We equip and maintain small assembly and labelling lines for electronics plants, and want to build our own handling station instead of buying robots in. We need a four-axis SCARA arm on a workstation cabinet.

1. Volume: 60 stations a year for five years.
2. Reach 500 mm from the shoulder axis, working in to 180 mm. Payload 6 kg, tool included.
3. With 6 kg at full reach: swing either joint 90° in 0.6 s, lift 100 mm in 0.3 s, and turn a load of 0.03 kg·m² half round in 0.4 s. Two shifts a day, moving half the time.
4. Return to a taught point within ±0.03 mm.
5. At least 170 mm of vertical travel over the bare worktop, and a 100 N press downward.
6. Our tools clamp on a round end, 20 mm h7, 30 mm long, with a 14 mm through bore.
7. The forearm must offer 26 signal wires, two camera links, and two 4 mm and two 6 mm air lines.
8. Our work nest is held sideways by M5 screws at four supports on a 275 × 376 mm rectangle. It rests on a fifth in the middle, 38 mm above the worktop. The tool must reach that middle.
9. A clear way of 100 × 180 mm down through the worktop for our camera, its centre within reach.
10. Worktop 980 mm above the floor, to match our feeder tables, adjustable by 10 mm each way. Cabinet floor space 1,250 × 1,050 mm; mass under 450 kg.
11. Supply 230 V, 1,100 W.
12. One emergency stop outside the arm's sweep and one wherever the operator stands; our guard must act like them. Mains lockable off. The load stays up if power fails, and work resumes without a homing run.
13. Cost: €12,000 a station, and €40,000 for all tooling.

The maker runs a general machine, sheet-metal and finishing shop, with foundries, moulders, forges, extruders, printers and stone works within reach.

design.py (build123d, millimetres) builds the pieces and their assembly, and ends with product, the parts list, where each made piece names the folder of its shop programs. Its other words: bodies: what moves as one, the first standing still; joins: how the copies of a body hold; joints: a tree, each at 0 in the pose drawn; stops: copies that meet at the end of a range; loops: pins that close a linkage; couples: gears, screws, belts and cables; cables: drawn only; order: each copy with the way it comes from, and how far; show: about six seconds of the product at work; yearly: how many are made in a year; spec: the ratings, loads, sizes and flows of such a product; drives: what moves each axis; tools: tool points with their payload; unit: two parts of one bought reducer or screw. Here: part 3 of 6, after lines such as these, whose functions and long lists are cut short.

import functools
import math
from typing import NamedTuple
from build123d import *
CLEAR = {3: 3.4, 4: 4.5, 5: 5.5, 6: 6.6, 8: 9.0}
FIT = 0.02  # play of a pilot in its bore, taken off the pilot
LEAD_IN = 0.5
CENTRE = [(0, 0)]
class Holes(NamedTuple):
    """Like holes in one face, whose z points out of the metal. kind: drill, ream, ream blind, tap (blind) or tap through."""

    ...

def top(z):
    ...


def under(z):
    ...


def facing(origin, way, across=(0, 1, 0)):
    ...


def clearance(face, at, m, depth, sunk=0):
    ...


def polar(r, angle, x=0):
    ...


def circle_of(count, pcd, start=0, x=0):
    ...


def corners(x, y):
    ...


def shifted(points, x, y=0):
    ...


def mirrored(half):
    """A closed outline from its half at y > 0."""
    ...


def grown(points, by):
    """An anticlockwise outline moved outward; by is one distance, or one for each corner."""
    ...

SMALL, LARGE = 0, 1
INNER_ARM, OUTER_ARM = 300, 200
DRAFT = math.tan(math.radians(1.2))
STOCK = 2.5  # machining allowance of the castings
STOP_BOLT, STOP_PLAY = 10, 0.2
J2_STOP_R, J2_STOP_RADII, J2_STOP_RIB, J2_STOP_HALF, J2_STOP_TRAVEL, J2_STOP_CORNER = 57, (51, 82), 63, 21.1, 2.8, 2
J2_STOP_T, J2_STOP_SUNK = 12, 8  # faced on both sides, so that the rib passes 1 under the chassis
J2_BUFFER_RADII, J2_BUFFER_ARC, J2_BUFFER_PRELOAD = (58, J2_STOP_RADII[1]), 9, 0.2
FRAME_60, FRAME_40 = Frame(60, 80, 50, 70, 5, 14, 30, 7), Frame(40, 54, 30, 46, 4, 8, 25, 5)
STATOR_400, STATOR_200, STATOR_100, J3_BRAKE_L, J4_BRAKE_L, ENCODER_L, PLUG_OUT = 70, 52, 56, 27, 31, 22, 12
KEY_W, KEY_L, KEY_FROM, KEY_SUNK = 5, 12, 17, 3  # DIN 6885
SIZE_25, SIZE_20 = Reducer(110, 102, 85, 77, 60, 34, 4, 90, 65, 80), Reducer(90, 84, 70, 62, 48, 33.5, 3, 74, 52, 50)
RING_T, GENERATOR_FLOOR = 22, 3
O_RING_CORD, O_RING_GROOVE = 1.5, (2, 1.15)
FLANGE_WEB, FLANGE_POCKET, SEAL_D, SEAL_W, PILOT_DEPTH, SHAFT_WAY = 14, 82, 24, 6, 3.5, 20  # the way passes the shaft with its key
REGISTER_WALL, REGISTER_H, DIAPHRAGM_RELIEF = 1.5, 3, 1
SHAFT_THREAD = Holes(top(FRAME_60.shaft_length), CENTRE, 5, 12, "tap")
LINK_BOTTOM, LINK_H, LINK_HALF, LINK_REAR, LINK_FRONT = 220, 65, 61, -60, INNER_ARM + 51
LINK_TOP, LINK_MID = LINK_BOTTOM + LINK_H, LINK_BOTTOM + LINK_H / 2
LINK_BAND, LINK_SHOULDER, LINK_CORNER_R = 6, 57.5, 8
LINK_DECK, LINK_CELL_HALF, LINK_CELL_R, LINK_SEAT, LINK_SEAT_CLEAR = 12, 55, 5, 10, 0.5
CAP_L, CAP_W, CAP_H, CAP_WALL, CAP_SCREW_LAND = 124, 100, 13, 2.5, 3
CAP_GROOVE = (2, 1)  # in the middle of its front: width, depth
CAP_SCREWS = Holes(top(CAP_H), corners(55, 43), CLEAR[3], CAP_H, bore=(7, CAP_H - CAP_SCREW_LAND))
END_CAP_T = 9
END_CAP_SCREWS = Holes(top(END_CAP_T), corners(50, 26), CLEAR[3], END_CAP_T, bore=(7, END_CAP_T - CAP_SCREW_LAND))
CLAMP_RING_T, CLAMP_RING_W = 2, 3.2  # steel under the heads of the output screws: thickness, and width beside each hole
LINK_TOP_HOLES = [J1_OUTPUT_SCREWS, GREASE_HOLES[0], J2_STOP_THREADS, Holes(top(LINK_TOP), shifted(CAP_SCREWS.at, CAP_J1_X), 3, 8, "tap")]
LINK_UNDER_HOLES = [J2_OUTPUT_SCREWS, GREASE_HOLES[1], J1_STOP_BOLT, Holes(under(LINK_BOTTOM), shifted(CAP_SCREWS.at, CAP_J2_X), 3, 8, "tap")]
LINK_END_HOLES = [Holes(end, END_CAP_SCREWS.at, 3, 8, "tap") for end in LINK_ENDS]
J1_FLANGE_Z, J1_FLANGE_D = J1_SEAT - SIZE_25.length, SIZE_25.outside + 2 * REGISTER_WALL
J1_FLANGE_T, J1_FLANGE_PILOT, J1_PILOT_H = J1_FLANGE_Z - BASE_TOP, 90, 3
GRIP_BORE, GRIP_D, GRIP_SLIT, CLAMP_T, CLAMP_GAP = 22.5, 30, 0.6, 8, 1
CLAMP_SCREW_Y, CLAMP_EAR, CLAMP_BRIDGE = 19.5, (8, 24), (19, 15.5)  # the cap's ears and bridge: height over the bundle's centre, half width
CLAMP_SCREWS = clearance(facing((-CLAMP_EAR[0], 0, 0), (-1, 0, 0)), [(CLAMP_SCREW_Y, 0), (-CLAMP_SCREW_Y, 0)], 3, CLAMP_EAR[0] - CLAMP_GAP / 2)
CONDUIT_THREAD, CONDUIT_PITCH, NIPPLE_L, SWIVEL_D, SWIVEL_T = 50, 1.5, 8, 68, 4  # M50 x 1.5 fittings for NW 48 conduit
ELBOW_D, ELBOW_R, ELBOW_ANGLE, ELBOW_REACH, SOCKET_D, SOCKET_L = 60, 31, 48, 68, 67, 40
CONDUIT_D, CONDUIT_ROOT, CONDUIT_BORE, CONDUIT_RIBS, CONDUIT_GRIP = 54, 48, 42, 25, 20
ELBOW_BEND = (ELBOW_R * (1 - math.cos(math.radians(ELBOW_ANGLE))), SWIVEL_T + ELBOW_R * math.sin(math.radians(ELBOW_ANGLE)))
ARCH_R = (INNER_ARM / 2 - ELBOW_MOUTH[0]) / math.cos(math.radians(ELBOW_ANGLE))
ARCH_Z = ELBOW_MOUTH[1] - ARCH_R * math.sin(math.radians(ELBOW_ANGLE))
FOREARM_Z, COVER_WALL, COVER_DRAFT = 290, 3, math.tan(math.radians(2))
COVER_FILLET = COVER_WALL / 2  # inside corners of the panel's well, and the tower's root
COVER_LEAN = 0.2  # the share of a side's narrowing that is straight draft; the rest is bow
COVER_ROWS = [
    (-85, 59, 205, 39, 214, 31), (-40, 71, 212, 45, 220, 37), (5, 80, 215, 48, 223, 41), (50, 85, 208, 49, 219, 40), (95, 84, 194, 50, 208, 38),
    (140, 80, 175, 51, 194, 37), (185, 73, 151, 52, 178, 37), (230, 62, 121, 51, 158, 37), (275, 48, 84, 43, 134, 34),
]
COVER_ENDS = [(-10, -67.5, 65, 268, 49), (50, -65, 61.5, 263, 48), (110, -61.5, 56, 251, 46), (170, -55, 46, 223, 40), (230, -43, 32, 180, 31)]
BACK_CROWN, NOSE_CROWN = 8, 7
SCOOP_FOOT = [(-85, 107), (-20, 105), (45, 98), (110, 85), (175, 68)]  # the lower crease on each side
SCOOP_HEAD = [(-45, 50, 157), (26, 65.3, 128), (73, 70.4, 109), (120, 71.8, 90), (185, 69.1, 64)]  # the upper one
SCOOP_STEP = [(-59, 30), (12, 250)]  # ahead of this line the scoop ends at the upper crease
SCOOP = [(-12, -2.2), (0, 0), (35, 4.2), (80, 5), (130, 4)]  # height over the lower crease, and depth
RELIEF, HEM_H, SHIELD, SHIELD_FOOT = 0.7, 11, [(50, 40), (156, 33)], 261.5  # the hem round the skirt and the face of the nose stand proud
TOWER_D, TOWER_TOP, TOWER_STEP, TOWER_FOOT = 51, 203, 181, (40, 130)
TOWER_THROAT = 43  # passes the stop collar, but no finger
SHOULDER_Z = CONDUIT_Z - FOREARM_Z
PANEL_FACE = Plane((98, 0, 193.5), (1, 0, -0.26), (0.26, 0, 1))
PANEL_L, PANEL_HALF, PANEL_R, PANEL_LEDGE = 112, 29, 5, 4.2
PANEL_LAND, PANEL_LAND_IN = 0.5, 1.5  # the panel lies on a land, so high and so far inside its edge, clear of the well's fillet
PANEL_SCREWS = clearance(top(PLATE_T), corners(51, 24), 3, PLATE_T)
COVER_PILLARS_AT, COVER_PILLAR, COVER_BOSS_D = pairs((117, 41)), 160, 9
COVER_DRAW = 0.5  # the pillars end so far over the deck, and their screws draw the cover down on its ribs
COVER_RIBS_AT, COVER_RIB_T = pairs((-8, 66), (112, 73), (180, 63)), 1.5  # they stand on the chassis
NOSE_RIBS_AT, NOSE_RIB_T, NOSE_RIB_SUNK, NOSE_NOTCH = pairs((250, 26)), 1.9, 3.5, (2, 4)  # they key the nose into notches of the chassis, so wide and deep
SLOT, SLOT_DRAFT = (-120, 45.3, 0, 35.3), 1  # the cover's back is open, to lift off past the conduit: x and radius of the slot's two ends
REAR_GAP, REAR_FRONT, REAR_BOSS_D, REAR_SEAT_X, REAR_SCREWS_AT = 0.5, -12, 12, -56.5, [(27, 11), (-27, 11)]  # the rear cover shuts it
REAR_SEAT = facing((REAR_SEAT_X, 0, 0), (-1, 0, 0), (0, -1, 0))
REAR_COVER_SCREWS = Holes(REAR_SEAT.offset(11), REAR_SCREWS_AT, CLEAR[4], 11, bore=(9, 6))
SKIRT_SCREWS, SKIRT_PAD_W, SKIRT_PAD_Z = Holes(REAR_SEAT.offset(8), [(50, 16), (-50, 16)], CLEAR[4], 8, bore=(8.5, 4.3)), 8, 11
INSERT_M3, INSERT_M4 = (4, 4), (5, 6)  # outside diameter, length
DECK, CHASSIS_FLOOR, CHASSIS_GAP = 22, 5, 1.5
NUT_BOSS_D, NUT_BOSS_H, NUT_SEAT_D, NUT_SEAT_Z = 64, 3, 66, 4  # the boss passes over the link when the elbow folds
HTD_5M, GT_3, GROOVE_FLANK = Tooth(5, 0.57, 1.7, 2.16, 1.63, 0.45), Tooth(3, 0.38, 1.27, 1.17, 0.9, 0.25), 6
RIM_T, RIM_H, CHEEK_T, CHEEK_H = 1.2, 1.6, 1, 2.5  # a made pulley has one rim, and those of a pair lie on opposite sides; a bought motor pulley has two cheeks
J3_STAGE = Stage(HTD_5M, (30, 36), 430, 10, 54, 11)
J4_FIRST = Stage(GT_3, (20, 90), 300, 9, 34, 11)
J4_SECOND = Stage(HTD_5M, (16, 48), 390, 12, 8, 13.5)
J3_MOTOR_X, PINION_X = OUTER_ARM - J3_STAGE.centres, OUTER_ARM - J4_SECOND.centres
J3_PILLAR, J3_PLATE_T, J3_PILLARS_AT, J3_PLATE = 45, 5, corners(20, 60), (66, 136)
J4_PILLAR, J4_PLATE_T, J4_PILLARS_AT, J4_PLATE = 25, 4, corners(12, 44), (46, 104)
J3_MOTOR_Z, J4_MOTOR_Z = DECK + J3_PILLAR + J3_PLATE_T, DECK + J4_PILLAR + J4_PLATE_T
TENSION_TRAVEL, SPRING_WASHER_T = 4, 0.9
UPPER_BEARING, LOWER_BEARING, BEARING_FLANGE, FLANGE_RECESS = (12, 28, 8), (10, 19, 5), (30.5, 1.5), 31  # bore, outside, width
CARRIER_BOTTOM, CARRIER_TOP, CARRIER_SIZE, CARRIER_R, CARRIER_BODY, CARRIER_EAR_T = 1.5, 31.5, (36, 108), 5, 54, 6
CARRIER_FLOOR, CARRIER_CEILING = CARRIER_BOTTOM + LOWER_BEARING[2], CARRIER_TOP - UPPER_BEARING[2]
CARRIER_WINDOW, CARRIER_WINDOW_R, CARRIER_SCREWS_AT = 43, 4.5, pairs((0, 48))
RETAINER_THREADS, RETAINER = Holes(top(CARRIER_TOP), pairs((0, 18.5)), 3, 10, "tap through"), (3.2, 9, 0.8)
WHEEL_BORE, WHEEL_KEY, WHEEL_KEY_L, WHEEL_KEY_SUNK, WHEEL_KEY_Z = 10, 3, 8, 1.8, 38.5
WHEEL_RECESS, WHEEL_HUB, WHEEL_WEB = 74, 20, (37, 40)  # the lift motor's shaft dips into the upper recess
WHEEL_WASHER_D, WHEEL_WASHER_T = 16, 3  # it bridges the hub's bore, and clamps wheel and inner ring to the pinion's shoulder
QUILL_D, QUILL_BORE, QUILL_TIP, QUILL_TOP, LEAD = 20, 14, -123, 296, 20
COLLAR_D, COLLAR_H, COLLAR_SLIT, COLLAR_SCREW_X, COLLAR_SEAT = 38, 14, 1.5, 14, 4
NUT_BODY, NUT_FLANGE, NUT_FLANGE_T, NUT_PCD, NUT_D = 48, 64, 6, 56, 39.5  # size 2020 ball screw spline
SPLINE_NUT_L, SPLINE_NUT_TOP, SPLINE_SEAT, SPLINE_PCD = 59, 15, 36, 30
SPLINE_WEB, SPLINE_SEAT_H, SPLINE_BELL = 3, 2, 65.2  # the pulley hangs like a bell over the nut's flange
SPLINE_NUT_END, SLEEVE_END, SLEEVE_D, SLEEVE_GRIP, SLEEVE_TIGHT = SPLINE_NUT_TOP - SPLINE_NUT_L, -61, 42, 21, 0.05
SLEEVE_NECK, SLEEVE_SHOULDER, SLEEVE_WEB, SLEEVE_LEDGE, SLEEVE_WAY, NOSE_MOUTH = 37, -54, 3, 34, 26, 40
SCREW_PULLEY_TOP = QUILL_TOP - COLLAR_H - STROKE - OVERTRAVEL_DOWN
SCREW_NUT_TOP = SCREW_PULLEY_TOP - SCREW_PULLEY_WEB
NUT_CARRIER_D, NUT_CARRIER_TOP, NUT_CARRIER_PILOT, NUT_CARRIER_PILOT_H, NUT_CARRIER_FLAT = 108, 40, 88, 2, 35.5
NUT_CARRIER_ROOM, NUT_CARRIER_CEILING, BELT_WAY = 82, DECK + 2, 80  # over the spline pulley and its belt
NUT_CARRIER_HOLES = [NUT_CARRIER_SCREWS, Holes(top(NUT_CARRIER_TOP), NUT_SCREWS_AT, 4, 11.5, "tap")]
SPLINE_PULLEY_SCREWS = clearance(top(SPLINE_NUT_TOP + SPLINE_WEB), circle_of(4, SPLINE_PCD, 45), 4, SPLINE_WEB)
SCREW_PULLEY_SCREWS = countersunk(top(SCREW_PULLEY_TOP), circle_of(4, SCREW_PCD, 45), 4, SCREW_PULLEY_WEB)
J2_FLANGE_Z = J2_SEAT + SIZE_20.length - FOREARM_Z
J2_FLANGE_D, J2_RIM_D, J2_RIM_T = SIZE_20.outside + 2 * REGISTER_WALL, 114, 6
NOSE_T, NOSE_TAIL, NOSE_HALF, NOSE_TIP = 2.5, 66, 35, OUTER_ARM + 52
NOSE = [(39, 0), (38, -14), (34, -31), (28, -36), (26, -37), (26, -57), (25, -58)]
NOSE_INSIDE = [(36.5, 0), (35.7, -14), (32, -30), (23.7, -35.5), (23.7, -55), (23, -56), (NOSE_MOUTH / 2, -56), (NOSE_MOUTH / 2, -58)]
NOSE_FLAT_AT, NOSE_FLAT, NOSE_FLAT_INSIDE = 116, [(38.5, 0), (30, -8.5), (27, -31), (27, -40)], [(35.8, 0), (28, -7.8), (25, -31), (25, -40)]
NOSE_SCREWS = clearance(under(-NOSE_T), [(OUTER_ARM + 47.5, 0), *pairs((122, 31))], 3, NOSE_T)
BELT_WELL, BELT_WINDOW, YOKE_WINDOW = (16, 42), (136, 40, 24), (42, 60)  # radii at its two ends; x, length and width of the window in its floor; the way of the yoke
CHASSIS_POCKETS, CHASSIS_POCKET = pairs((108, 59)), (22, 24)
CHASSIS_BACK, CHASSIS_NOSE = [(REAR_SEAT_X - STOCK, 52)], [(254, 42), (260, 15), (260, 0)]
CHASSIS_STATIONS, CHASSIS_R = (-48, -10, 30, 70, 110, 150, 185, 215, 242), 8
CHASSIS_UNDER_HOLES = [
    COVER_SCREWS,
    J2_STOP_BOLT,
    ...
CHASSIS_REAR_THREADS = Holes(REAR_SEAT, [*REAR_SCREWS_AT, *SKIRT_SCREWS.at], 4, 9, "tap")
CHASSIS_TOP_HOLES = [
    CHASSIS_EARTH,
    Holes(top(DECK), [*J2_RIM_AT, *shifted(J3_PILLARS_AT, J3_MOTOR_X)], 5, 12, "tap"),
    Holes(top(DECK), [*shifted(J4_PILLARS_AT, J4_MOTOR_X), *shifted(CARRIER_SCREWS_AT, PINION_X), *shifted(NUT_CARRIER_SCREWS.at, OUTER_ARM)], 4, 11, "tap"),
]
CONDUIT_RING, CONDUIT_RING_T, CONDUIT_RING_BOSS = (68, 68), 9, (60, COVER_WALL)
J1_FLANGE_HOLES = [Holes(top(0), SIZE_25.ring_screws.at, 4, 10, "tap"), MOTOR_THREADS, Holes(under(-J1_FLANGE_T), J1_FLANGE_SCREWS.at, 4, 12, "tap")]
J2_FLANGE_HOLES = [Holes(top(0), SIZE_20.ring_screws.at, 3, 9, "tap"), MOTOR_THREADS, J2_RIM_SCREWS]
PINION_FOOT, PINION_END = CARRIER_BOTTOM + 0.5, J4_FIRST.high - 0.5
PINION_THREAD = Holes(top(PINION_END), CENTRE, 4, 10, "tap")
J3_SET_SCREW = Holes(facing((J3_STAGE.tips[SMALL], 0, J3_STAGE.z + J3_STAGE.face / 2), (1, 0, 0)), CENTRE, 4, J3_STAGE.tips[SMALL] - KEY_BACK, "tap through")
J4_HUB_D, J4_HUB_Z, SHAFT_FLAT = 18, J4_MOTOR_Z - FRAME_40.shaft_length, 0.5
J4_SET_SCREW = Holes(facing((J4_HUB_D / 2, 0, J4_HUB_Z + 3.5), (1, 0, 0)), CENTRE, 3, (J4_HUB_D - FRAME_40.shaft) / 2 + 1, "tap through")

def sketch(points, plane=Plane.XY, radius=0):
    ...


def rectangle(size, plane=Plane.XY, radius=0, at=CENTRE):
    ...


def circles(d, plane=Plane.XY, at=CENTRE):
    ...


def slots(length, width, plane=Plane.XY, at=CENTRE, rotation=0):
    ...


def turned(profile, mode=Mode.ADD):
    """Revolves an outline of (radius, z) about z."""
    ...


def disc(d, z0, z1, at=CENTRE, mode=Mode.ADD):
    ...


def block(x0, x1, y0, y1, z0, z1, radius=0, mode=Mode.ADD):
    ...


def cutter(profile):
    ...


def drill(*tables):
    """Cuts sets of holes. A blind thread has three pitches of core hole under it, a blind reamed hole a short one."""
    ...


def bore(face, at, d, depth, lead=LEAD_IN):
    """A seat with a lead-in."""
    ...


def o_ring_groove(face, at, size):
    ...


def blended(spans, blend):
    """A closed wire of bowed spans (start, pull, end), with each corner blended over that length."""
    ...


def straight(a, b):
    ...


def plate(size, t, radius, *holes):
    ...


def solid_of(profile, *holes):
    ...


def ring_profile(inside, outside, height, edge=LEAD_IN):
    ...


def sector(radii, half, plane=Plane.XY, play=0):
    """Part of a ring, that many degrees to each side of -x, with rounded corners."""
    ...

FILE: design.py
def make_harness_cap():
    (ear, ear_half), (bridge, bridge_half) = CLAMP_EAR, CLAMP_BRIDGE
    half = [(-CLAMP_GAP / 2, ear_half), (-ear, ear_half), (-ear, bridge_half), (6 - bridge, bridge_half), (-bridge, bridge_half - 8)]
    with BuildPart() as cap:
        extrude(sketch(mirrored(half), radius=1), CLAMP_T / 2, both=True)
        disc(GRIP_D, -CLAMP_T / 2, CLAMP_T / 2, mode=Mode.SUBTRACT)
        drill(CLAMP_SCREWS)
    return cap.part


def make_swivel():
    """The threaded base in which an elbow turns."""
    r, nipple = CONDUIT_BORE / 2 + 1.6, CONDUIT_THREAD / 2
    return solid_of([(r + 1, -NIPPLE_L), (nipple, -NIPPLE_L), (nipple, 0), (SWIVEL_D / 2, 0), (SWIVEL_D / 2, SWIVEL_T - 1), (SWIVEL_D / 2 - 1, SWIVEL_T), (r, SWIVEL_T), (r, -5), (r + 1, -5)])


def make_elbow():
    r, neck, socket = CONDUIT_BORE / 2, ELBOW_D / 2, SOCKET_D / 2
    along = Plane((ELBOW_BEND[0], 0, ELBOW_BEND[1]), (0, 1, 0), Vector(0, 0, 1).rotate(Axis.Y, ELBOW_ANGLE))
    start, floor = ELBOW_REACH - SOCKET_L, ELBOW_REACH - CONDUIT_GRIP
    with BuildPart() as elbow:
        turned([(r, -NIPPLE_L + 0.5), (r + 2.4, -NIPPLE_L + 0.5), (r + 2.4, -5.1), (r + 1.5, -5.1), (r + 1.5, SWIVEL_T), (r, SWIVEL_T)])
        with BuildSketch(top(SWIVEL_T)):
            Circle(neck)
            Circle(r, mode=Mode.SUBTRACT)
        revolve(axis=Axis((ELBOW_R, 0, SWIVEL_T), (0, 1, 0)), revolution_arc=ELBOW_ANGLE)
        sleeve = [(r, 0), (neck, 0), (neck + 1, start - 4), (socket, start), (socket, ELBOW_REACH - 1), (socket - 1, ELBOW_REACH), (CONDUIT_D / 2, ELBOW_REACH), (CONDUIT_D / 2, floor), (r, floor)]
        add(cutter(sleeve).moved(along.location))
        # Windows of the claws that hold the conduit
        add([Solid.make_box(6, 13, 8).moved(along.location * Rot(0, 0, 30 + 60 * k) * Pos(socket - 2.5, -6.5, floor + 2)) for k in range(6)], mode=Mode.SUBTRACT)
    return elbow.part


def arch_station(angle, along=0):
    """A place on the conduit's centre line, with z along it."""
    return Pos(INNER_ARM / 2, 0, ARCH_Z) * Rot(0, angle, 0) * Pos(along, 0, ARCH_R) * Rot(0, 90, 0)


def make_conduit():
    """Corrugated, in an arch from axis to axis."""
    half = 90 - ELBOW_ANGLE
    root, crest, inside, step = CONDUIT_ROOT / 2, CONDUIT_D / 2, CONDUIT_BORE / 2, 2 * half / CONDUIT_RIBS
    ribs = [(r, step * (k + share) - half, 0) for k in range(CONDUIT_RIBS) for r, share in ((crest, 0.24), (root, 0.37), (root, 0.63), (crest, 0.76))]
    outer = [(crest, -half, -CONDUIT_GRIP), *ribs, (crest, half, CONDUIT_GRIP)]
    inner = [(inside, -half, -CONDUIT_GRIP), *[(inside, half * k / 5, 0) for k in range(-5, 6)], (inside, half, CONDUIT_GRIP)]
    rings = [Edge.make_circle(r, Plane(arch_station(angle, along))) for r, angle, along in outer + inner[::-1]]
    with BuildPart() as conduit:
        add(Solid(Shell([Face.make_surface_from_curves(a, b) for a, b in zip(rings, rings[1:] + rings[:1])])).fix())
    return conduit.part


# ---------------------------------------------------------------- motors and reducers


def motor_section(frame, plane, relieved):
    with BuildSketch(plane) as section:
        Rectangle(frame.size, frame.size)
        Circle(frame.diagonal / 2, mode=Mode.INTERSECT)
        if relieved:
            reach = frame.pcd / 2 * math.sqrt(0.5) + 4
            with Locations(*corners(reach, reach)):
                RectangleRounded(2 * frame.screw + 8, 2 * frame.screw + 8, frame.screw, mode=Mode.SUBTRACT)
    return section.sketch


def motor_screws(frame):
    return clearance(under(-frame.flange), circle_of(4, frame.pcd, 45), frame.screw, frame.flange)


def make_stator(frame, length):
    """Housing and winding, with the power socket on its +x side. The mounting face is z = 0."""
    rotor, journal = frame.size * 0.27, frame.shaft / 2 + 0.03
    with BuildPart() as stator:
        extrude(motor_section(frame, Plane.XY, False), -frame.flange)
        extrude(motor_section(frame, top(-frame.flange), True), frame.flange - length)
        disc(frame.pilot - FIT, 0, 2.5)
        block(frame.size / 2, frame.size / 2 + PLUG_OUT, -9, 9, 2 - length, 16 - length, 2)
        turned([(0, 3), (journal, 3), (journal, -12), (rotor + 0.5, -12), (rotor + 0.5, 8 - length), (journal, 8 - length), (journal, -length), (0, -length)], Mode.SUBTRACT)
        drill(motor_screws(frame))
    return stator.part


def make_rotor(frame, length, key_from=None, tail=0):
    """Shaft and magnets. A keyed shaft has its key on +x, the small one a flat."""
    r, rotor, end = frame.shaft / 2, frame.size * 0.27, frame.shaft_length
    with BuildPart() as part:
        turned([(0, end), (r - LEAD_IN, end), (r, end - LEAD_IN), (r, -12.1), (rotor, -12.1), (rotor, 8.1 - length), (r, 8.1 - length), (r, -length - tail - 8), (0, -length - tail - 8)])
        if key_from:
            extrude(slots(KEY_L, KEY_W, Plane.YZ.offset(r - KEY_SUNK), [(0, key_from + KEY_L / 2)], 90), KEY_SUNK, mode=Mode.SUBTRACT)
            drill(SHAFT_THREAD)
        else:
            block(r - SHAFT_FLAT, r + 1, -r, r, 5, end, mode=Mode.SUBTRACT)
    return part.part

def make_encoder(frame):
    """Multi-turn absolute encoder under its cap, with its socket on +x."""
    r = frame.size * 0.44
    with BuildPart() as encoder:
        turned([(frame.shaft / 2 + 0.3, 0), (r, 0), (r, 3 - ENCODER_L), (r - 3, -ENCODER_L), (0, -ENCODER_L), (0, -9), (frame.shaft / 2 + 0.3, -9)])
        block(r - 4, frame.size / 2 + PLUG_OUT - 2, -8, 8, -17, -5, 2)
    return encoder.part


def make_brake(frame, length):
    """Spring-applied, released by 24 V."""
    with BuildPart() as brake:
        extrude(motor_section(frame, Plane.XY, True), -length)
        block(frame.size / 2, frame.size / 2 + PLUG_OUT - 4, -6, 6, -18, -8, 2)
        disc(frame.shaft + 0.06, -length, 0, mode=Mode.SUBTRACT)
    return brake.part


def make_key(width, length):
    with BuildPart() as key:
        extrude(slots(length, width, Plane.YZ, rotation=90), width)
    return key.part


def make_flexspline(unit):
    """The flexspline with the crossed roller bearing's outer ring."""
    r, race, outside, end = unit.bore / 2, unit.output / 2 + 0.05, (unit.outside - FIT) / 2, unit.length - 2
    ring = [(r, 0), (outside, 0), (outside, RING_T), (race, RING_T), (race, 15.05), (race + 2, 13), (race, 10.95), (race, 2.5), (r + 0.7, 2.5), (r + 0.7, end), (r, end)]
    return solid_of(ring, unit.ring_screws)


def make_circular_spline(unit):
    """The circular spline with the bearing's inner ring: the output."""
    r, race = unit.bore / 2 + 1, unit.output / 2 - FIT / 2
    ring = [(r + 2, 3), (race, 3), (race, 11), (race + 2, 13), (race, 15), (race, unit.length - LEAD_IN), (race - LEAD_IN, unit.length), (r, unit.length), (r, RING_T), (r + 2, RING_T)]
    return solid_of(ring, unit.output_threads)


def make_wave_generator(unit):
    r, shaft, end = unit.bore / 2 - 0.1, FRAME_60.shaft / 2, FRAME_60.shaft_length - FLANGE_WEB
    floor = end + GENERATOR_FLOOR
    with BuildPart() as generator:
        turned([(shaft, 3), (13, 3), (13, RING_T), (r, RING_T), (r, unit.length - 3), (9, unit.length - 3), (9, floor), (CLEAR[5] / 2, floor), (CLEAR[5] / 2, end), (shaft, end)])
        block(0, shaft + KEY_W - KEY_SUNK + 0.3, -KEY_W / 2, KEY_W / 2, 3, end, mode=Mode.SUBTRACT)
    return generator.part


def flange_inside(back):
    """Bores for the motor's body, its pilot and the shaft seal, from the back of a motor flange to its relief."""
    pocket, pilot, seal, seat = FLANGE_POCKET / 2, FRAME_60.pilot / 2, SEAL_D / 2, PILOT_DEPTH - FLANGE_WEB
    return [
        (pocket + LEAD_IN, back), (pocket, back + LEAD_IN), (pocket, -FLANGE_WEB), (pilot + LEAD_IN, -FLANGE_WEB), (pilot, LEAD_IN - FLANGE_WEB), (pilot, seat),
        (seal + LEAD_IN, seat), (seal, seat + LEAD_IN), (seal, seat + SEAL_W), (SHAFT_WAY / 2, seat + SEAL_W), (SHAFT_WAY / 2, -DIAPHRAGM_RELIEF),
    ]


def flange_register(unit):
    """Outward from the relief: the face for the reducer's rim, and the register round it."""
    rim, r = unit.output / 2, unit.outside / 2
    return [(rim, -DIAPHRAGM_RELIEF), (rim, 0), (r, 0), (r, REGISTER_H - LEAD_IN), (r + LEAD_IN, REGISTER_H)]


def j1_flange_profile():
    r, pilot, back = J1_FLANGE_D / 2, (J1_FLANGE_PILOT - FIT) / 2, -J1_FLANGE_T - J1_PILOT_H
    return [*flange_inside(back), *flange_register(SIZE_25), (r, REGISTER_H), (r, -J1_FLANGE_T), (pilot, -J1_FLANGE_T), (pilot, back + LEAD_IN), (pilot - LEAD_IN, back)]


def j2_flange_profile():
    r, rim, deck = (J2_FLANGE_D - FIT) / 2, J2_RIM_D / 2, J2_FLANGE_Z - DECK
    back = deck - J2_RIM_T
    return [*flange_inside(back), *flange_register(SIZE_20), (r - LEAD_IN, REGISTER_H), (r, REGISTER_H - LEAD_IN), (r, deck), (rim, deck), (rim, back + LEAD_IN), (rim - LEAD_IN, back)]


def motor_flange(profile, unit, holes):
    with BuildPart() as part:
        turned(profile)
        o_ring_groove(top(0), (0, 0), unit.flange_o_ring)
        drill(*holes)
    return part.part


def make_j1_flange():
    return motor_flange(j1_flange_profile(), SIZE_25, J1_FLANGE_HOLES)


def make_j2_flange():
    return motor_flange(j2_flange_profile(), SIZE_20, J2_FLANGE_HOLES)


def make_shaft_seal():
    r, outside = FRAME_60.shaft / 2, SEAL_D / 2
    return solid_of([(r, 4), (r + 1.5, 1.5), (r + 1.5, 0), (outside, 0), (outside, SEAL_W), (outside - 1.5, SEAL_W), (outside - 1.5, 1.5), (r + 2.7, 1.5), (r + 2, 5), (r, 5)])


def make_o_ring(size):
    with BuildPart() as ring:
        Torus((size + O_RING_CORD) / 2, O_RING_CORD / 2)
    return ring.part


# ---------------------------------------------------------------- inner link


def link_section(plane, inset=0):
    half = [(-LINK_H / 2, LINK_SHOULDER), (-LINK_BAND, LINK_HALF), (LINK_BAND, LINK_HALF), (LINK_H / 2, LINK_SHOULDER)]
    with BuildSketch(plane) as section:
        Polygon(*grown([(y, z) for z, y in mirrored(half)], -inset), align=None)
        fillet([v for v in section.vertices() if abs(v.Y) > 2 * LINK_BAND], LINK_CORNER_R - inset / 2)
    return section.sketch


def link_cell(plane):
    return rectangle((2 * LINK_CELL_HALF, LINK_H - 2 * LINK_DECK), plane, LINK_CELL_R)


def j2_stop_pockets():
    """The anvil's way, and the longer and narrower room of its buffers, each with its width."""
    arcs = [(J2_STOP_RADII, J2_STOP_HALF + J2_STOP_TRAVEL - math.degrees(STOP_PLAY / J2_STOP_R)), (J2_BUFFER_RADII, J2_STOP_HALF + J2_BUFFER_ARC)]
    return [(sector(radii, half, Plane((INNER_ARM, 0, LINK_TOP)), STOP_PLAY), radii[1] - radii[0]) for radii, half in arcs]


def make_inner_link():
    rear = facing((LINK_REAR, 0, LINK_MID), (1, 0, 0))
    with BuildPart() as link:
        extrude(link_section(rear), LINK_FRONT - LINK_REAR)
        extrude(link_cell(rear), LINK_FRONT - LINK_REAR, mode=Mode.SUBTRACT)
        # Each reducer enters through one deck and is piloted in the other
        for face, x, unit, way in ((under(LINK_BOTTOM), 0, SIZE_25, J1_FLANGE_D), (top(LINK_TOP), INNER_ARM, SIZE_20, J2_FLANGE_D)):
            extrude(circles(way + 2 * LINK_SEAT_CLEAR, face, [(x, 0)]), LINK_DECK - LINK_H, mode=Mode.SUBTRACT)
            bore(face.offset(LINK_DECK - LINK_H), (x, 0), unit.output, LINK_DECK - LINK_SEAT)
            o_ring_groove(face.offset(LINK_SEAT - LINK_H), (x, 0), unit.link_o_ring)
        for pocket, _ in j2_stop_pockets():
            extrude(pocket, -J2_STOP_SUNK, mode=Mode.SUBTRACT)
        drill(*LINK_TOP_HOLES, *LINK_UNDER_HOLES, *LINK_END_HOLES)
    return link.part


def clamp_ring(unit):
    d = CLEAR[unit.screw]
    with BuildPart() as ring:
        disc(unit.output_pcd + d + 2 * CLAMP_RING_W, 0, CLAMP_RING_T)
        disc(unit.output_pcd - d - 2 * CLAMP_RING_W, 0, CLAMP_RING_T, mode=Mode.SUBTRACT)
        disc(d, 0, CLAMP_RING_T, unit.output_threads.at, Mode.SUBTRACT)
    return ring.part


def make_j1_clamp_ring():
    return clamp_ring(SIZE_25)


def make_j2_clamp_ring():
    return clamp_ring(SIZE_20)


def make_joint_cap():
    def hollow(length, width, z):
        return sketch(mirrored([(length / 2, width / 2 - 14), (length / 2 - 14, width / 2), (14 - length / 2, width / 2), (-length / 2, width / 2 - 14)]), top(z))

    with BuildPart() as cap:
        loft([rectangle(size, top(z), 7) for size, z in (((CAP_L, CAP_W), 0), ((CAP_L, CAP_W), 4.5), ((CAP_L - 5, CAP_W - 13), CAP_H - 1.5), ((CAP_L - 9, CAP_W - 19), CAP_H))], ruled=True)
        loft([hollow(CAP_L - 2 * CAP_WALL, CAP_W - 2 * CAP_WALL, 0), hollow(CAP_L - 12, CAP_W - 19, CAP_H - CAP_WALL)], mode=Mode.SUBTRACT)
        extrude(rectangle((17, 17), top(CAP_SCREW_LAND), 4, [(x + math.copysign(4.5, x), y + math.copysign(4.5, y)) for x, y in CAP_SCREWS.at]), CAP_H, mode=Mode.SUBTRACT)
        block(CAP_L / 2 - CAP_GROOVE[1], CAP_L / 2, -CAP_GROOVE[0] / 2, CAP_GROOVE[0] / 2, 0, CAP_H, mode=Mode.SUBTRACT)
        drill(CAP_SCREWS)
    return cap.part


def make_end_cap():
    with BuildPart() as cap:
        loft([link_section(top(z), inset) for z, inset in ((0, 0), (4.5, 0), (END_CAP_T - 2, 2), (END_CAP_T - 1, 5))], ruled=True)
        extrude(sketch([(-44, -26), (44, -26), (36, 16), (-36, 16)], top(END_CAP_T - 1), 8), 1, taper=45)
        extrude(rectangle((2 * LINK_CELL_HALF, LINK_H - 2 * LINK_DECK), radius=10), END_CAP_T - 1 - CAP_WALL, mode=Mode.SUBTRACT)
        drill(END_CAP_SCREWS)
    return cap.part


# ---------------------------------------------------------------- forearm covers


def cover_row(x):
    """The cover's row at any x, on a parabola through the three nearest."""
    near = sorted(COVER_ROWS, key=lambda row: abs(row[0] - x))[:3]
    weights = [math.prod((x - other[0]) / (row[0] - other[0]) for other in near if other is not row) for row in near]
    return [sum(w * row[k] for w, row in zip(weights, near)) for k in range(6)]


def cover_half_width(x, z):
    _, rim, shoulder_z, shoulder, _, _ = cover_row(x)
    rise = z / shoulder_z
    return rim - (rim - shoulder) * rise * (COVER_LEAN + (1 - COVER_LEAN) * rise)


def cover_section(row, wall):
    x, rim, shoulder_z, shoulder, crown_z, crown = row
    low = -30
    pull = rim - (rim - shoulder) * (COVER_LEAN * (1 + low / shoulder_z) / 2 + (1 - COVER_LEAN) * low / shoulder_z)
    side = [(cover_half_width(x, low) - wall, low), (pull - wall, (shoulder_z + low) / 2), (shoulder - 1.1 * wall, shoulder_z - 0.3 * wall)]
    right, left = ([Vector(x, way * y, z) for y, z in [*side, (crown - 0.5 * wall, crown_z - 1.1 * wall)]] for way in (1, -1))
    return blended([right[:3], straight(right[2], right[3]), straight(right[3], left[3]), straight(left[3], left[2]), left[2::-1], straight(left[0], right[0])], 3.5)


def cover_plan(row, wall):
    z, back, back_half, nose, nose_half = row
    back, nose, flare = back + wall, nose - wall, 70
    points = [(back + BACK_CROWN, back_half - wall / 2), (back + BACK_CROWN + flare, back_half - wall / 2 + flare), (nose - NOSE_CROWN - flare, nose_half - wall / 2 + flare), (nose - NOSE_CROWN, nose_half - wall / 2)]
    right, left = ([Vector(x, way * y, z) for x, y in points] for way in (1, -1))
    spans = [straight(a, b) for a, b in zip(right, right[1:])] + [(right[3], Vector(nose + NOSE_CROWN, 0, z), left[3])]
    return blended(spans + [straight(a, b) for a, b in zip(left[::-1], left[2::-1])] + [(left[0], Vector(back - BACK_CROWN, 0, z), right[0])], 3)


def cover_hull(wall):
    """The cover's plain form, that far inside its skin."""
    with BuildPart() as hull:
        add(Solid.make_loft([cover_section(row, wall) for row in COVER_ROWS]))
        add(Solid.make_loft([cover_plan(row, wall) for row in COVER_ENDS]), mode=Mode.INTERSECT)
    return hull.part


def shut_outward(points, **spline):
    """A curve on the cover's side, closed well outside it."""
    away = [Vector(point.X, 110, point.Z) for point in (points[-1], points[0])]
    return Wire([Edge.make_spline(points, **spline), *[Edge.make_line(a, b) for a, b in zip([points[-1], *away], [*away, points[0]])]])


def cover_scoop(wall):
    """What the sides lose between their two creases. Over the upper one they rise with the mould's draft."""
    heights = [rise for rise, _ in SCOOP]
    hollow = [shut_outward([Vector(x, cover_half_width(x, foot + rise) - wall - depth, foot + rise) for rise, depth in SCOOP], parameters=heights) for x, foot in SCOOP_FOOT]
    upright = [shut_outward([Vector(x, y - wall - COVER_DRAFT * (level - z), level) for x, y, z in SCOOP_HEAD]) for _, level in SCOOP_STEP]
    (_, low), (_, high) = SCOOP_STEP
    with BuildPart() as kept:
        extrude(sketch([(200, high), (200, low), *shifted(SCOOP_STEP, wall)], Plane.XZ), 120, both=True)
        block(-100, SCOOP_HEAD[0][0] + 1, -130, 130, low, high, mode=Mode.SUBTRACT)
        add(Solid.make_loft(upright), mode=Mode.SUBTRACT)
    with BuildPart() as scoop:
        add(Solid.make_loft(hollow))
        add(kept.part, mode=Mode.SUBTRACT)
        mirror(about=Plane.XZ)
    return scoop.part


def panel_pit(inset, depth, radius):
    """A pit round the user panel, open both along the mould's pull and the way the panel goes in."""
    sections = []
    for rise in (-depth, 32):
        back, side = 0.3 * rise, COVER_DRAFT * rise - inset
        sections.append(rectangle((PANEL_L - 2 * inset + back, 2 * (PANEL_HALF + side)), PANEL_FACE.offset(rise), radius + COVER_DRAFT * rise, [(-back / 2, 0)]).wire())
    return Solid.make_loft(sections)


def cover_shoulder(wall):
    """The step under the conduit."""
    floor = SHOULDER_Z - wall
    with BuildPart() as step:
        extrude(sketch([(-100, floor), (wall - 10, floor), (wall + 9, 240), (-100, 240)], Plane.XZ), 70, both=True)
    return step.part


def panel_well(wall, depth):
    """The well of the user panel, that far inside the skin, rounded at its floor."""
    with BuildPart() as well:
        add(panel_pit(-0.5 - wall, depth, PANEL_R + wall))
        fillet(well.faces().sort_by(Axis.Z)[0].edges(), COVER_FILLET + wall)
    return well.part


def on_quill(profile):
    return cutter(profile).moved(Pos(OUTER_ARM, 0))


@functools.cache
def cover_outside():
    """The cover as a solid, with its wells and openings: what the mould's cavity gives it."""
    (foot, foot_z), r, neck = TOWER_FOOT, TOWER_D / 2, TOWER_D / 2 - COVER_WALL
    tower = [(0, foot_z), (foot, foot_z), (r + 1.4, TOWER_STEP - 1), (r + 0.4, TOWER_STEP), (r, TOWER_TOP - 1), (r - 1, TOWER_TOP), (0, TOWER_TOP)]
    throat = [(0, TOWER_STEP - 5), (TOWER_THROAT / 2, TOWER_STEP - 5), (TOWER_THROAT / 2, TOWER_STEP), (neck, TOWER_STEP), (neck + 0.4, TOWER_TOP + 1), (0, TOWER_TOP + 1)]
    land = (PANEL_L - 2 * PANEL_LAND_IN, 2 * (PANEL_HALF - PANEL_LAND_IN))
    with BuildPart() as relief:
        extrude(sketch([(y, z) for z, y in mirrored(SHIELD)], Plane.YZ.offset(OUTER_ARM)), 80, dir=(1, 0, 0))
        add(Solid.make_loft([cover_plan((z, *COVER_ENDS[1][1:3], SHIELD_FOOT - COVER_DRAFT * (z - SHIELD[0][0]), COVER_ENDS[1][4] - 0.5), 0) for z in (0, 240)]), mode=Mode.INTERSECT)
        block(-100, 300, -100, 100, -5, HEM_H)
        add(cover_hull(-RELIEF), mode=Mode.INTERSECT)
    with BuildPart() as outside:
        add(cover_hull(0))
        add(on_quill(tower))
        fillet(outside.edges(Select.NEW), COVER_FILLET)
        add(cover_scoop(0), mode=Mode.SUBTRACT)
        add(relief.part)
        add([cover_shoulder(0), panel_well(0, PANEL_LAND), on_quill(throat)], mode=Mode.SUBTRACT)
        extrude(rectangle(land, PANEL_FACE.offset(-PANEL_LAND), PANEL_R - PANEL_LAND_IN), PANEL_LAND, taper=45)
        add(panel_pit(7, PANEL_LEDGE + 1, 8), mode=Mode.SUBTRACT)
    return outside.part


@functools.cache
def cover_inside():
    """The room in the cover, less its ribs and bosses: the mould's core."""
    (foot, foot_z), ceiling, boss_z = TOWER_FOOT, TOWER_STEP - 2.5, DECK + COVER_DRAW + COVER_PILLAR
    boss = [(INSERT_M4[0] / 2, 0), (COVER_BOSS_D / 2, 0), (COVER_BOSS_D / 2 + 0.4, 25), (INSERT_M4[0] / 2 - 0.4, 25), (INSERT_M4[0] / 2, INSERT_M4[1])]
    # From below: a lead-in, the face that meets the chassis, and draft until the wall takes it up
    nose_rib = [(-NOSE_RIB_SUNK, NOSE_RIB_T - 0.7), (1 - NOSE_RIB_SUNK, NOSE_RIB_T), (80, NOSE_RIB_T + 1.6)]
    skirt_pad = [(SKIRT_PAD_Z - 8, -4, -0.2), (SKIRT_PAD_Z, -0.1, 0), (DECK, 0, 0.3), (90, 0.7, 1.8)]
    with BuildPart() as inside:
        add(cover_hull(COVER_WALL))
        add(panel_well(COVER_WALL, PANEL_LEDGE), mode=Mode.SUBTRACT)
        fillet(inside.edges(Select.NEW), COVER_FILLET)
        add([cover_scoop(COVER_WALL), cover_shoulder(COVER_WALL)], mode=Mode.SUBTRACT)
        add(on_quill([(0, foot_z), (foot - COVER_WALL, foot_z), (TOWER_D / 2 + 1.4 - COVER_WALL, ceiling), (0, ceiling)]))
        add([cutter(boss).moved(Pos(x, y, boss_z)) for x, y in COVER_PILLARS_AT], mode=Mode.SUBTRACT)
        extrude(rectangle((COVER_RIB_T, 20), top(DECK), at=[(x, y + math.copysign(10, y)) for x, y in COVER_RIBS_AT]), 100, taper=-0.6, mode=Mode.SUBTRACT)
        for x, y in NOSE_RIBS_AT:
            loft([rectangle((20 + t, t), top(DECK + z), at=[(x + 10 + NOSE_RIB_T / 2, y)]) for z, t in nose_rib], ruled=True, mode=Mode.SUBTRACT)
        for y, _ in SKIRT_SCREWS.at:
            loft([rectangle((10, SKIRT_PAD_W + wider), top(z), at=[(REAR_SEAT_X - 5 + ahead, y)]) for z, ahead, wider in skirt_pad], ruled=True, mode=Mode.SUBTRACT)
    return inside.part


PANEL_INSERT_SEATS = Holes(PANEL_FACE, PANEL_SCREWS.at, INSERT_M3[0], PANEL_LEDGE + 1)


@functools.cache
def cover_shell():
    with BuildPart() as shell:
        add(cover_outside())
        add(cover_inside(), mode=Mode.SUBTRACT)
        block(-100, 300, -100, 100, -20, 0, mode=Mode.SUBTRACT)
    return shell.part


def cover_slot(gap=0):
    back, back_r, front, front_r = SLOT
    with BuildPart() as slot:
        extrude(two_wheels(top(240), back, back_r - gap, front, front_r - gap), -270, taper=-SLOT_DRAFT)
    return slot.part


def make_forearm_cover():
    with BuildPart() as cover:
        add(cover_shell())
        add(cover_slot(), mode=Mode.SUBTRACT)
        drill(PANEL_INSERT_SEATS, SKIRT_SCREWS)
    return cover.part


def make_rear_cover():
    """Its lip slides in between conduit ring and swivel; two screws hold its foot."""
    lip, ring = SHOULDER_Z - COVER_WALL, CONDUIT_RING[0] / 2 + 1
    with BuildPart() as cover:
        add(cover_shell())
        add(cover_slot(REAR_GAP), mode=Mode.INTERSECT)
        block(REAR_FRONT, 100, -100, 100, -1, 240, mode=Mode.SUBTRACT)
        block(-ring, 0, -ring, ring, lip - 1, lip + REAR_GAP, mode=Mode.SUBTRACT)
        disc(SWIVEL_D + 2 * REAR_GAP, SHOULDER_Z - REAR_GAP, SHOULDER_Z + 1, mode=Mode.SUBTRACT)
        disc(CONDUIT_RING_BOSS[0] + 2 * REAR_GAP, lip, SHOULDER_Z, mode=Mode.SUBTRACT)
        extrude(circles(REAR_BOSS_D, REAR_SEAT, REAR_SCREWS_AT), 7.5)
        drill(REAR_COVER_SCREWS)
    return cover.part


def nose_form(profile, flat):
    """A cone about the quill, with its two flats."""
    with BuildPart() as form:
        turned([(0, 0), *profile, (0, profile[-1][1])])
        for side in (1, -1):
            extrude(sketch([*flat, (50, flat[-1][1]), (50, 0)], Plane.XZ.rotated((0, 0, side * NOSE_FLAT_AT))), 50, both=True, mode=Mode.SUBTRACT)
    return form.part.moved(Pos(OUTER_ARM, 0))


def make_nose_cover():
    with BuildPart() as cover:
        extrude(sketch(mirrored([(NOSE_TIP, 5), (OUTER_ARM + 12, NOSE_HALF), (NOSE_TAIL + 6, NOSE_HALF), (NOSE_TAIL, NOSE_HALF - 6)]), top(-NOSE_T)), NOSE_T)
        add(nose_form(NOSE, NOSE_FLAT))
        add(nose_form(NOSE_INSIDE, NOSE_FLAT_INSIDE), mode=Mode.SUBTRACT)
        extrude(rectangle((BELT_WINDOW[1] + 4, BELT_WINDOW[2] + 10), under(-NOSE_T), 6, [(BELT_WINDOW[0] - 4, 0)]), 1.2, taper=40)
        drill(NOSE_SCREWS)
    return cover.part


# ---------------------------------------------------------------- forearm chassis and belt drives


def chassis_outline():
    """Anticlockwise, just inside the cover's skirt."""
    side = [(x, round(cover_half_width(x, DECK) - COVER_WALL - CHASSIS_GAP)) for x in CHASSIS_STATIONS]
    return mirrored([*CHASSIS_BACK, *side, *CHASSIS_NOSE[:-1]][::-1])


def two_wheels(plane, x0, r0, x1, r1):
    """Two circles on the x axis and the band between them."""
    turn = math.degrees(math.acos((r0 - r1) / (x1 - x0)))
    a, b = polar(r0, turn, x0), polar(r1, turn, x1)
    with BuildSketch(plane) as band:
        with BuildLine():
            Line(a, b)
            ThreePointArc(b, (x1 + r1, 0), (b[0], -b[1]))
            Line((b[0], -b[1]), (a[0], -a[1]))
            ThreePointArc((a[0], -a[1]), (x0 - r0, 0), a)
        make_face()
    return band.sketch


def chassis_casting():
    """As cast: it parts under the plate, with stock on both faces, round the boss, under the nut's flange and in both bores."""
    low, high, foot, pad = -STOCK, DECK + STOCK, -NUT_BOSS_H - STOCK, NUT_SEAT_Z + STOCK
    with BuildPart() as hollows:
        extrude(two_wheels(top(CHASSIS_FLOOR), PINION_X, BELT_WELL[0], OUTER_ARM, BELT_WELL[1]), high - CHASSIS_FLOOR, taper=-2.5)
        for at in CHASSIS_POCKETS:
            extrude(rectangle(CHASSIS_POCKET, top(high), 6, [at]), CHASSIS_FLOOR - high, taper=2.5)
        fillet(hollows.edges().group_by(Axis.Z)[0], 3)
    with BuildPart() as casting:
        loft([sketch(chassis_outline(), top(low), CHASSIS_R), sketch(grown(chassis_outline(), -DRAFT * (high - low)), top(high), CHASSIS_R)])
        boss = NUT_BOSS_D / 2 + STOCK
        add(cutter([(0, foot), (boss - 0.5, foot), (boss, low - 1.5), (boss + 1.5, low), (0, low)]).moved(Pos(OUTER_ARM, 0)))
        add(hollows.part, mode=Mode.SUBTRACT)
        add(on_quill([(0, CHASSIS_FLOOR), (NUT_SEAT_D / 2, CHASSIS_FLOOR), (NUT_SEAT_D / 2 - 1, pad), (0, pad)]))
        extrude(rectangle(BELT_WINDOW[1:], top(CHASSIS_FLOOR), 6, [(BELT_WINDOW[0], 0)]), low - CHASSIS_FLOOR, taper=2.5, mode=Mode.SUBTRACT)
        extrude(rectangle(YOKE_WINDOW, top(low), 4, [(PINION_X, 0)]), high - low, taper=-2, mode=Mode.SUBTRACT)
        r = NUT_BODY / 2 - STOCK
        add(cutter([(0, foot), (r + 0.5, foot), (r - 0.2, low), (r + 0.1, pad), (0, pad)]).moved(Pos(OUTER_ARM, 0)), mode=Mode.SUBTRACT)
        r = J2_FLANGE_D / 2 - STOCK
        turned([(0, low), (r - 0.5, low), (r + 0.5, high), (0, high)], Mode.SUBTRACT)
    return casting.part


def nose_notches():
    return slots(14, NOSE_NOTCH[0], top(DECK), shifted(NOSE_RIBS_AT, 5))


def make_chassis():
    with BuildPart() as machined:
        block(REAR_SEAT_X, 300, -100, 100, 0, DECK)
        disc(NUT_BOSS_D, -NUT_BOSS_H, 0, [(OUTER_ARM, 0)])
    with BuildPart() as chassis:
        add(chassis_casting())
        add(machined.part, mode=Mode.INTERSECT)
        bore(top(DECK), (0, 0), J2_FLANGE_D, DECK)
        disc(NUT_SEAT_D, NUT_SEAT_Z, DECK, [(OUTER_ARM, 0)], Mode.SUBTRACT)
        bore(top(NUT_SEAT_Z), (OUTER_ARM, 0), NUT_BODY, NUT_SEAT_Z + NUT_BOSS_H)
        bore(top(DECK), (OUTER_ARM, 0), NUT_CARRIER_PILOT, NUT_CARRIER_PILOT_H + 0.5)
        extrude(nose_notches(), -NOSE_NOTCH[1], mode=Mode.SUBTRACT)
        drill(*CHASSIS_UNDER_HOLES, *CHASSIS_TOP_HOLES, CHASSIS_REAR_THREADS)
    return chassis.part


def groove_flank(stage, size):
    """One side of a groove that opens along +x: where its root arc, its straight flank and its tip radius end."""
    tooth, tip = stage.tooth, stage.tips[size]
    along, across = Vector(*polar(1, GROOVE_FLANK)), Vector(*polar(1, GROOVE_FLANK + 90))
    root = Vector(tip - tooth.depth + tooth.root, 0) + across * tooth.root
    foot = root + across * tooth.tip
    centre = foot + along * (math.sqrt((tip - tooth.tip) ** 2 - foot.dot(across) ** 2) - foot.dot(along))
    return root, centre - across * tooth.tip, centre.normalized() * tip


def teeth(stage, size):
    """Cuts the grooves of a stage's small or large pulley."""
    (root, flank, crest), tip = groove_flank(stage, size), stage.tips[size]
    with BuildSketch() as groove:
        with BuildLine():
            RadiusArc((tip - stage.tooth.depth, 0), root, stage.tooth.root)
            Line(root, flank)
            RadiusArc(flank, crest, -stage.tooth.tip)
            Polyline(crest, (tip + 1, crest.Y), (tip + 1, 0))
            mirror(about=Plane.XZ)
        make_face()
    with BuildSketch(top(stage.z)) as grooves:
        with PolarLocations(0, stage.teeth[size]):
            add(groove.sketch)
    extrude(grooves.sketch, stage.face, dir=(0, 0, 1), mode=Mode.SUBTRACT)


def toothed(stage, size, below=(0, 0), above=(0, 0)):
    """The outline of a pulley's toothed band, from below, with the height and thickness of each rim."""
    r = stage.tips[size]
    lower = [(r + below[0], stage.z - below[1]), (r + below[0], stage.z)] * bool(below[0])
    upper = [(r + above[0], stage.high), (r + above[0], stage.high + above[1])] * bool(above[0])
    return [*lower, (r, stage.z), (r, stage.high), *upper]


def keyway(shaft, width, sunk):
    """Width, and reach from the axis."""
    return width, shaft / 2 + width - sunk + 0.2


def led_in(r, z, way):
    """The mouth of a bore at z, which opens upward (1) or downward (-1)."""
    return [(r + LEAD_IN, z), (r, z - way * LEAD_IN)][::way]


RIM, CHEEK = (RIM_H, RIM_T), (CHEEK_H, CHEEK_T)
J3_KEYWAY, WHEEL_KEYWAY = keyway(FRAME_60.shaft, KEY_W, KEY_SUNK), keyway(WHEEL_BORE, WHEEL_KEY, WHEEL_KEY_SUNK)
J3_KEY_FROM = J3_MOTOR_Z - J3_STAGE.z - KEY_L
J3_MOTOR_PULLEY = [(FRAME_60.shaft / 2, J3_STAGE.z - CHEEK_T), *toothed(J3_STAGE, SMALL, CHEEK, CHEEK), *led_in(FRAME_60.shaft / 2, J3_STAGE.high + CHEEK_T, 1)]
J4_MOTOR_PULLEY = [
    (FRAME_40.shaft / 2, J4_HUB_Z), (J4_HUB_D / 2, J4_HUB_Z), (J4_HUB_D / 2, J4_FIRST.z - CHEEK_T), *toothed(J4_FIRST, SMALL, CHEEK, CHEEK),
    *led_in(FRAME_40.shaft / 2, J4_FIRST.high + CHEEK_T, 1),
]
J4_WHEEL = [
    *led_in(WHEEL_BORE / 2, CARRIER_TOP, -1), (WHEEL_HUB / 2, CARRIER_TOP), (WHEEL_HUB / 2, WHEEL_WEB[0]), (WHEEL_RECESS / 2, WHEEL_WEB[0]), (WHEEL_RECESS / 2, J4_FIRST.z), *toothed(J4_FIRST, LARGE),
    (WHEEL_RECESS / 2, J4_FIRST.high), (WHEEL_RECESS / 2, WHEEL_WEB[1]), (WHEEL_HUB / 2, WHEEL_WEB[1]), (WHEEL_HUB / 2, J4_FIRST.high), (WHEEL_BORE / 2, J4_FIRST.high),
]

def pinion_profile():
    """Its shoulders touch the inner rings only; the upper journal ends short, so that the wheel's hub clamps that ring."""
    lower, upper, end, step = LOWER_BEARING[0] / 2, UPPER_BEARING[0] / 2, WHEEL_BORE / 2, CARRIER_TOP - 0.3
    return [
        (0, PINION_FOOT), (lower - LEAD_IN, PINION_FOOT), (lower, PINION_FOOT + LEAD_IN), (lower, CARRIER_FLOOR), (lower + 1.2, CARRIER_FLOOR), (lower + 1.2, J4_SECOND.z), *toothed(J4_SECOND, SMALL, above=RIM),
        (upper + 2, J4_SECOND.high + RIM_T), (upper + 2, CARRIER_CEILING), (upper, CARRIER_CEILING), (upper, step - LEAD_IN), (upper - LEAD_IN, step), (end, step),
        (end, PINION_END - LEAD_IN), (end - LEAD_IN, PINION_END), (0, PINION_END),
    ]


SPLINE_PULLEY = [
    (11, SPLINE_NUT_TOP), (SPLINE_SEAT / 2, SPLINE_NUT_TOP), *led_in(SPLINE_SEAT / 2, SPLINE_NUT_TOP - SPLINE_SEAT_H, -1), (SPLINE_BELL / 2, SPLINE_NUT_TOP - SPLINE_SEAT_H), (SPLINE_BELL / 2, J4_SECOND.z - RIM_T),
    *toothed(J4_SECOND, LARGE, below=RIM), (24, J4_SECOND.high), (24, SPLINE_NUT_TOP + SPLINE_WEB), (11, SPLINE_NUT_TOP + SPLINE_WEB),
]
SCREW_PULLEY = [
    (10.4, SCREW_NUT_TOP), (NUT_D / 2, SCREW_NUT_TOP), *led_in(NUT_D / 2, J3_STAGE.z, -1), *toothed(J3_STAGE, LARGE, above=RIM),
    (24, J3_STAGE.high + RIM_T), (24, SCREW_PULLEY_TOP), (10.4, SCREW_PULLEY_TOP),
]
SLEEVE_BORE = NUT_D - FIT - SLEEVE_TIGHT
STOP_SLEEVE = [
    (SLEEVE_WAY / 2, SLEEVE_END), (SLEEVE_NECK / 2 - LEAD_IN, SLEEVE_END), (SLEEVE_NECK / 2, SLEEVE_END + LEAD_IN), (SLEEVE_NECK / 2, SLEEVE_SHOULDER), (SLEEVE_D / 2, SLEEVE_SHOULDER),
    (SLEEVE_D / 2, SPLINE_NUT_END + SLEEVE_GRIP), *led_in(SLEEVE_BORE / 2, SPLINE_NUT_END + SLEEVE_GRIP, 1), (SLEEVE_BORE / 2, SPLINE_NUT_END),
    (SLEEVE_LEDGE / 2, SPLINE_NUT_END), (SLEEVE_LEDGE / 2, SLEEVE_SHOULDER + SLEEVE_WEB), (SLEEVE_WAY / 2, SLEEVE_SHOULDER + SLEEVE_WEB),
]
NUT_CARRIER = [
    (NUT_CARRIER_ROOM / 2, DECK - NUT_CARRIER_PILOT_H), ((NUT_CARRIER_PILOT - FIT) / 2 - LEAD_IN, DECK - NUT_CARRIER_PILOT_H), ((NUT_CARRIER_PILOT - FIT) / 2, DECK - NUT_CARRIER_PILOT_H + LEAD_IN), ((NUT_CARRIER_PILOT - FIT) / 2, DECK),
    (NUT_CARRIER_D / 2, DECK), (NUT_CARRIER_D / 2, NUT_CARRIER_TOP - 1), (NUT_CARRIER_D / 2 - 1, NUT_CARRIER_TOP), *led_in(NUT_BODY / 2, NUT_CARRIER_TOP, 1), (NUT_BODY / 2, NUT_CARRIER_CEILING), (NUT_CARRIER_ROOM / 2, NUT_CARRIER_CEILING),
]
COLLAR = ring_profile(QUILL_D, COLLAR_D, COLLAR_H)


def pulley(profile, stage, size, key=None, holes=None):
    with BuildPart() as part:
        turned(profile)
        teeth(stage, size)
        if key:
            block(0, key[1], -key[0] / 2, key[0] / 2, stage.z - 5, stage.high + CHEEK_T, mode=Mode.SUBTRACT)
        if holes:
            drill(holes)
    return part.part


def make_j3_motor_pulley():
    return pulley(J3_MOTOR_PULLEY, J3_STAGE, SMALL, J3_KEYWAY, J3_SET_SCREW)


def make_screw_pulley():
    return pulley(SCREW_PULLEY, J3_STAGE, LARGE, holes=SCREW_PULLEY_SCREWS)


def make_j4_motor_pulley():
    return pulley(J4_MOTOR_PULLEY, J4_FIRST, SMALL, holes=J4_SET_SCREW)


def make_j4_wheel():
    return pulley(J4_WHEEL, J4_FIRST, LARGE, WHEEL_KEYWAY)


def make_spline_pulley():
    return pulley(SPLINE_PULLEY, J4_SECOND, LARGE, holes=SPLINE_PULLEY_SCREWS)


def make_wheel_washer():
    with BuildPart() as washer:
        disc(WHEEL_WASHER_D, 0, WHEEL_WASHER_T)
        disc(CLEAR[4], 0, WHEEL_WASHER_T, mode=Mode.SUBTRACT)
    return washer.part


def pinion_keyseat():
    return slots(WHEEL_KEY_L, WHEEL_KEY, Plane.YZ.offset(WHEEL_BORE / 2 - WHEEL_KEY_SUNK), [(0, WHEEL_KEY_Z)], 90)


def make_pinion_shaft():
    with BuildPart() as shaft:
        add(pulley(pinion_profile(), J4_SECOND, SMALL, holes=PINION_THREAD))
        extrude(pinion_keyseat(), WHEEL_KEY, mode=Mode.SUBTRACT)
    return shaft.part


def carrier_window():
    return rectangle((CARRIER_WINDOW, CARRIER_CEILING - CARRIER_FLOOR), Plane.YZ, CARRIER_WINDOW_R, [(0, (CARRIER_FLOOR + CARRIER_CEILING) / 2)])


def make_bearing_carrier():
    """A yoke that hangs in the chassis, and slides on it to tension the second belt. The pinion comes in through the upper seat."""
    width, recess = CARRIER_SIZE[0], top(CARRIER_TOP - BEARING_FLANGE[1])
    with BuildPart() as carrier:
        extrude(rectangle(CARRIER_SIZE, top(DECK), CARRIER_R), CARRIER_EAR_T)
        block(-width / 2, width / 2, -CARRIER_BODY / 2, CARRIER_BODY / 2, CARRIER_BOTTOM, CARRIER_TOP)
        extrude(carrier_window(), width, both=True, mode=Mode.SUBTRACT)
        extrude(circles(FLANGE_RECESS, recess), BEARING_FLANGE[1], mode=Mode.SUBTRACT)
        bore(recess, (0, 0), UPPER_BEARING[1], UPPER_BEARING[2], 0.3)
        bore(top(CARRIER_FLOOR), (0, 0), LOWER_BEARING[1], LOWER_BEARING[2], 0.3)
        extrude(slots(CLEAR[4] + TENSION_TRAVEL, CLEAR[4], top(DECK), CARRIER_SCREWS_AT), CARRIER_EAR_T, mode=Mode.SUBTRACT)
        drill(RETAINER_THREADS)
    return carrier.part


def belt_way():
    """Where the belt's two spans leave from under the nut carrier."""
    return rectangle((NUT_CARRIER_D / 2, BELT_WAY), top(NUT_CARRIER_CEILING), 7, [(-NUT_CARRIER_D / 4, 0)])


def make_nut_carrier():
    with BuildPart() as carrier:
        turned(NUT_CARRIER)
        block(-60, -NUT_CARRIER_FLAT, -60, 60, 0, NUT_CARRIER_TOP, mode=Mode.SUBTRACT)
        extrude(belt_way(), -DECK, mode=Mode.SUBTRACT)
        drill(*NUT_CARRIER_HOLES)
    return carrier.part


def motor_plate_threads(frame, t):
    return Holes(top(t), circle_of(4, frame.pcd, 45), frame.screw, t, "tap through")


def motor_plate(frame, size, t, pillars):
    """Its slots let the motor move to tension the belt."""
    with BuildPart() as part:
        add(plate(size, t, 5, Holes(top(t), CENTRE, frame.pilot + 0.3, t), motor_plate_threads(frame, t)))
        extrude(slots(CLEAR[frame.screw] + TENSION_TRAVEL, CLEAR[frame.screw], at=pillars), t, mode=Mode.SUBTRACT)
    return part.part


def make_j3_motor_plate():
    return motor_plate(FRAME_60, J3_PLATE, J3_PLATE_T, J3_PILLARS_AT)


def make_j4_motor_plate():
    return motor_plate(FRAME_40, J4_PLATE, J4_PLATE_T, J4_PILLARS_AT)


def make_belt(stage, small_x, large_x):
    """The belt's corded back, on the tips of its two pulleys; its teeth are left off."""
    plane, ((x0, r0), (x1, r1)) = top(stage.z + (stage.face - stage.width) / 2), sorted(zip((small_x, large_x), stage.tips))
    with BuildPart() as belt:
        extrude(two_wheels(plane, x0, r0 + stage.tooth.back, x1, r1 + stage.tooth.back), stage.width)
        extrude(two_wheels(plane, x0, r0, x1, r1), stage.width, mode=Mode.SUBTRACT)
    return belt.part
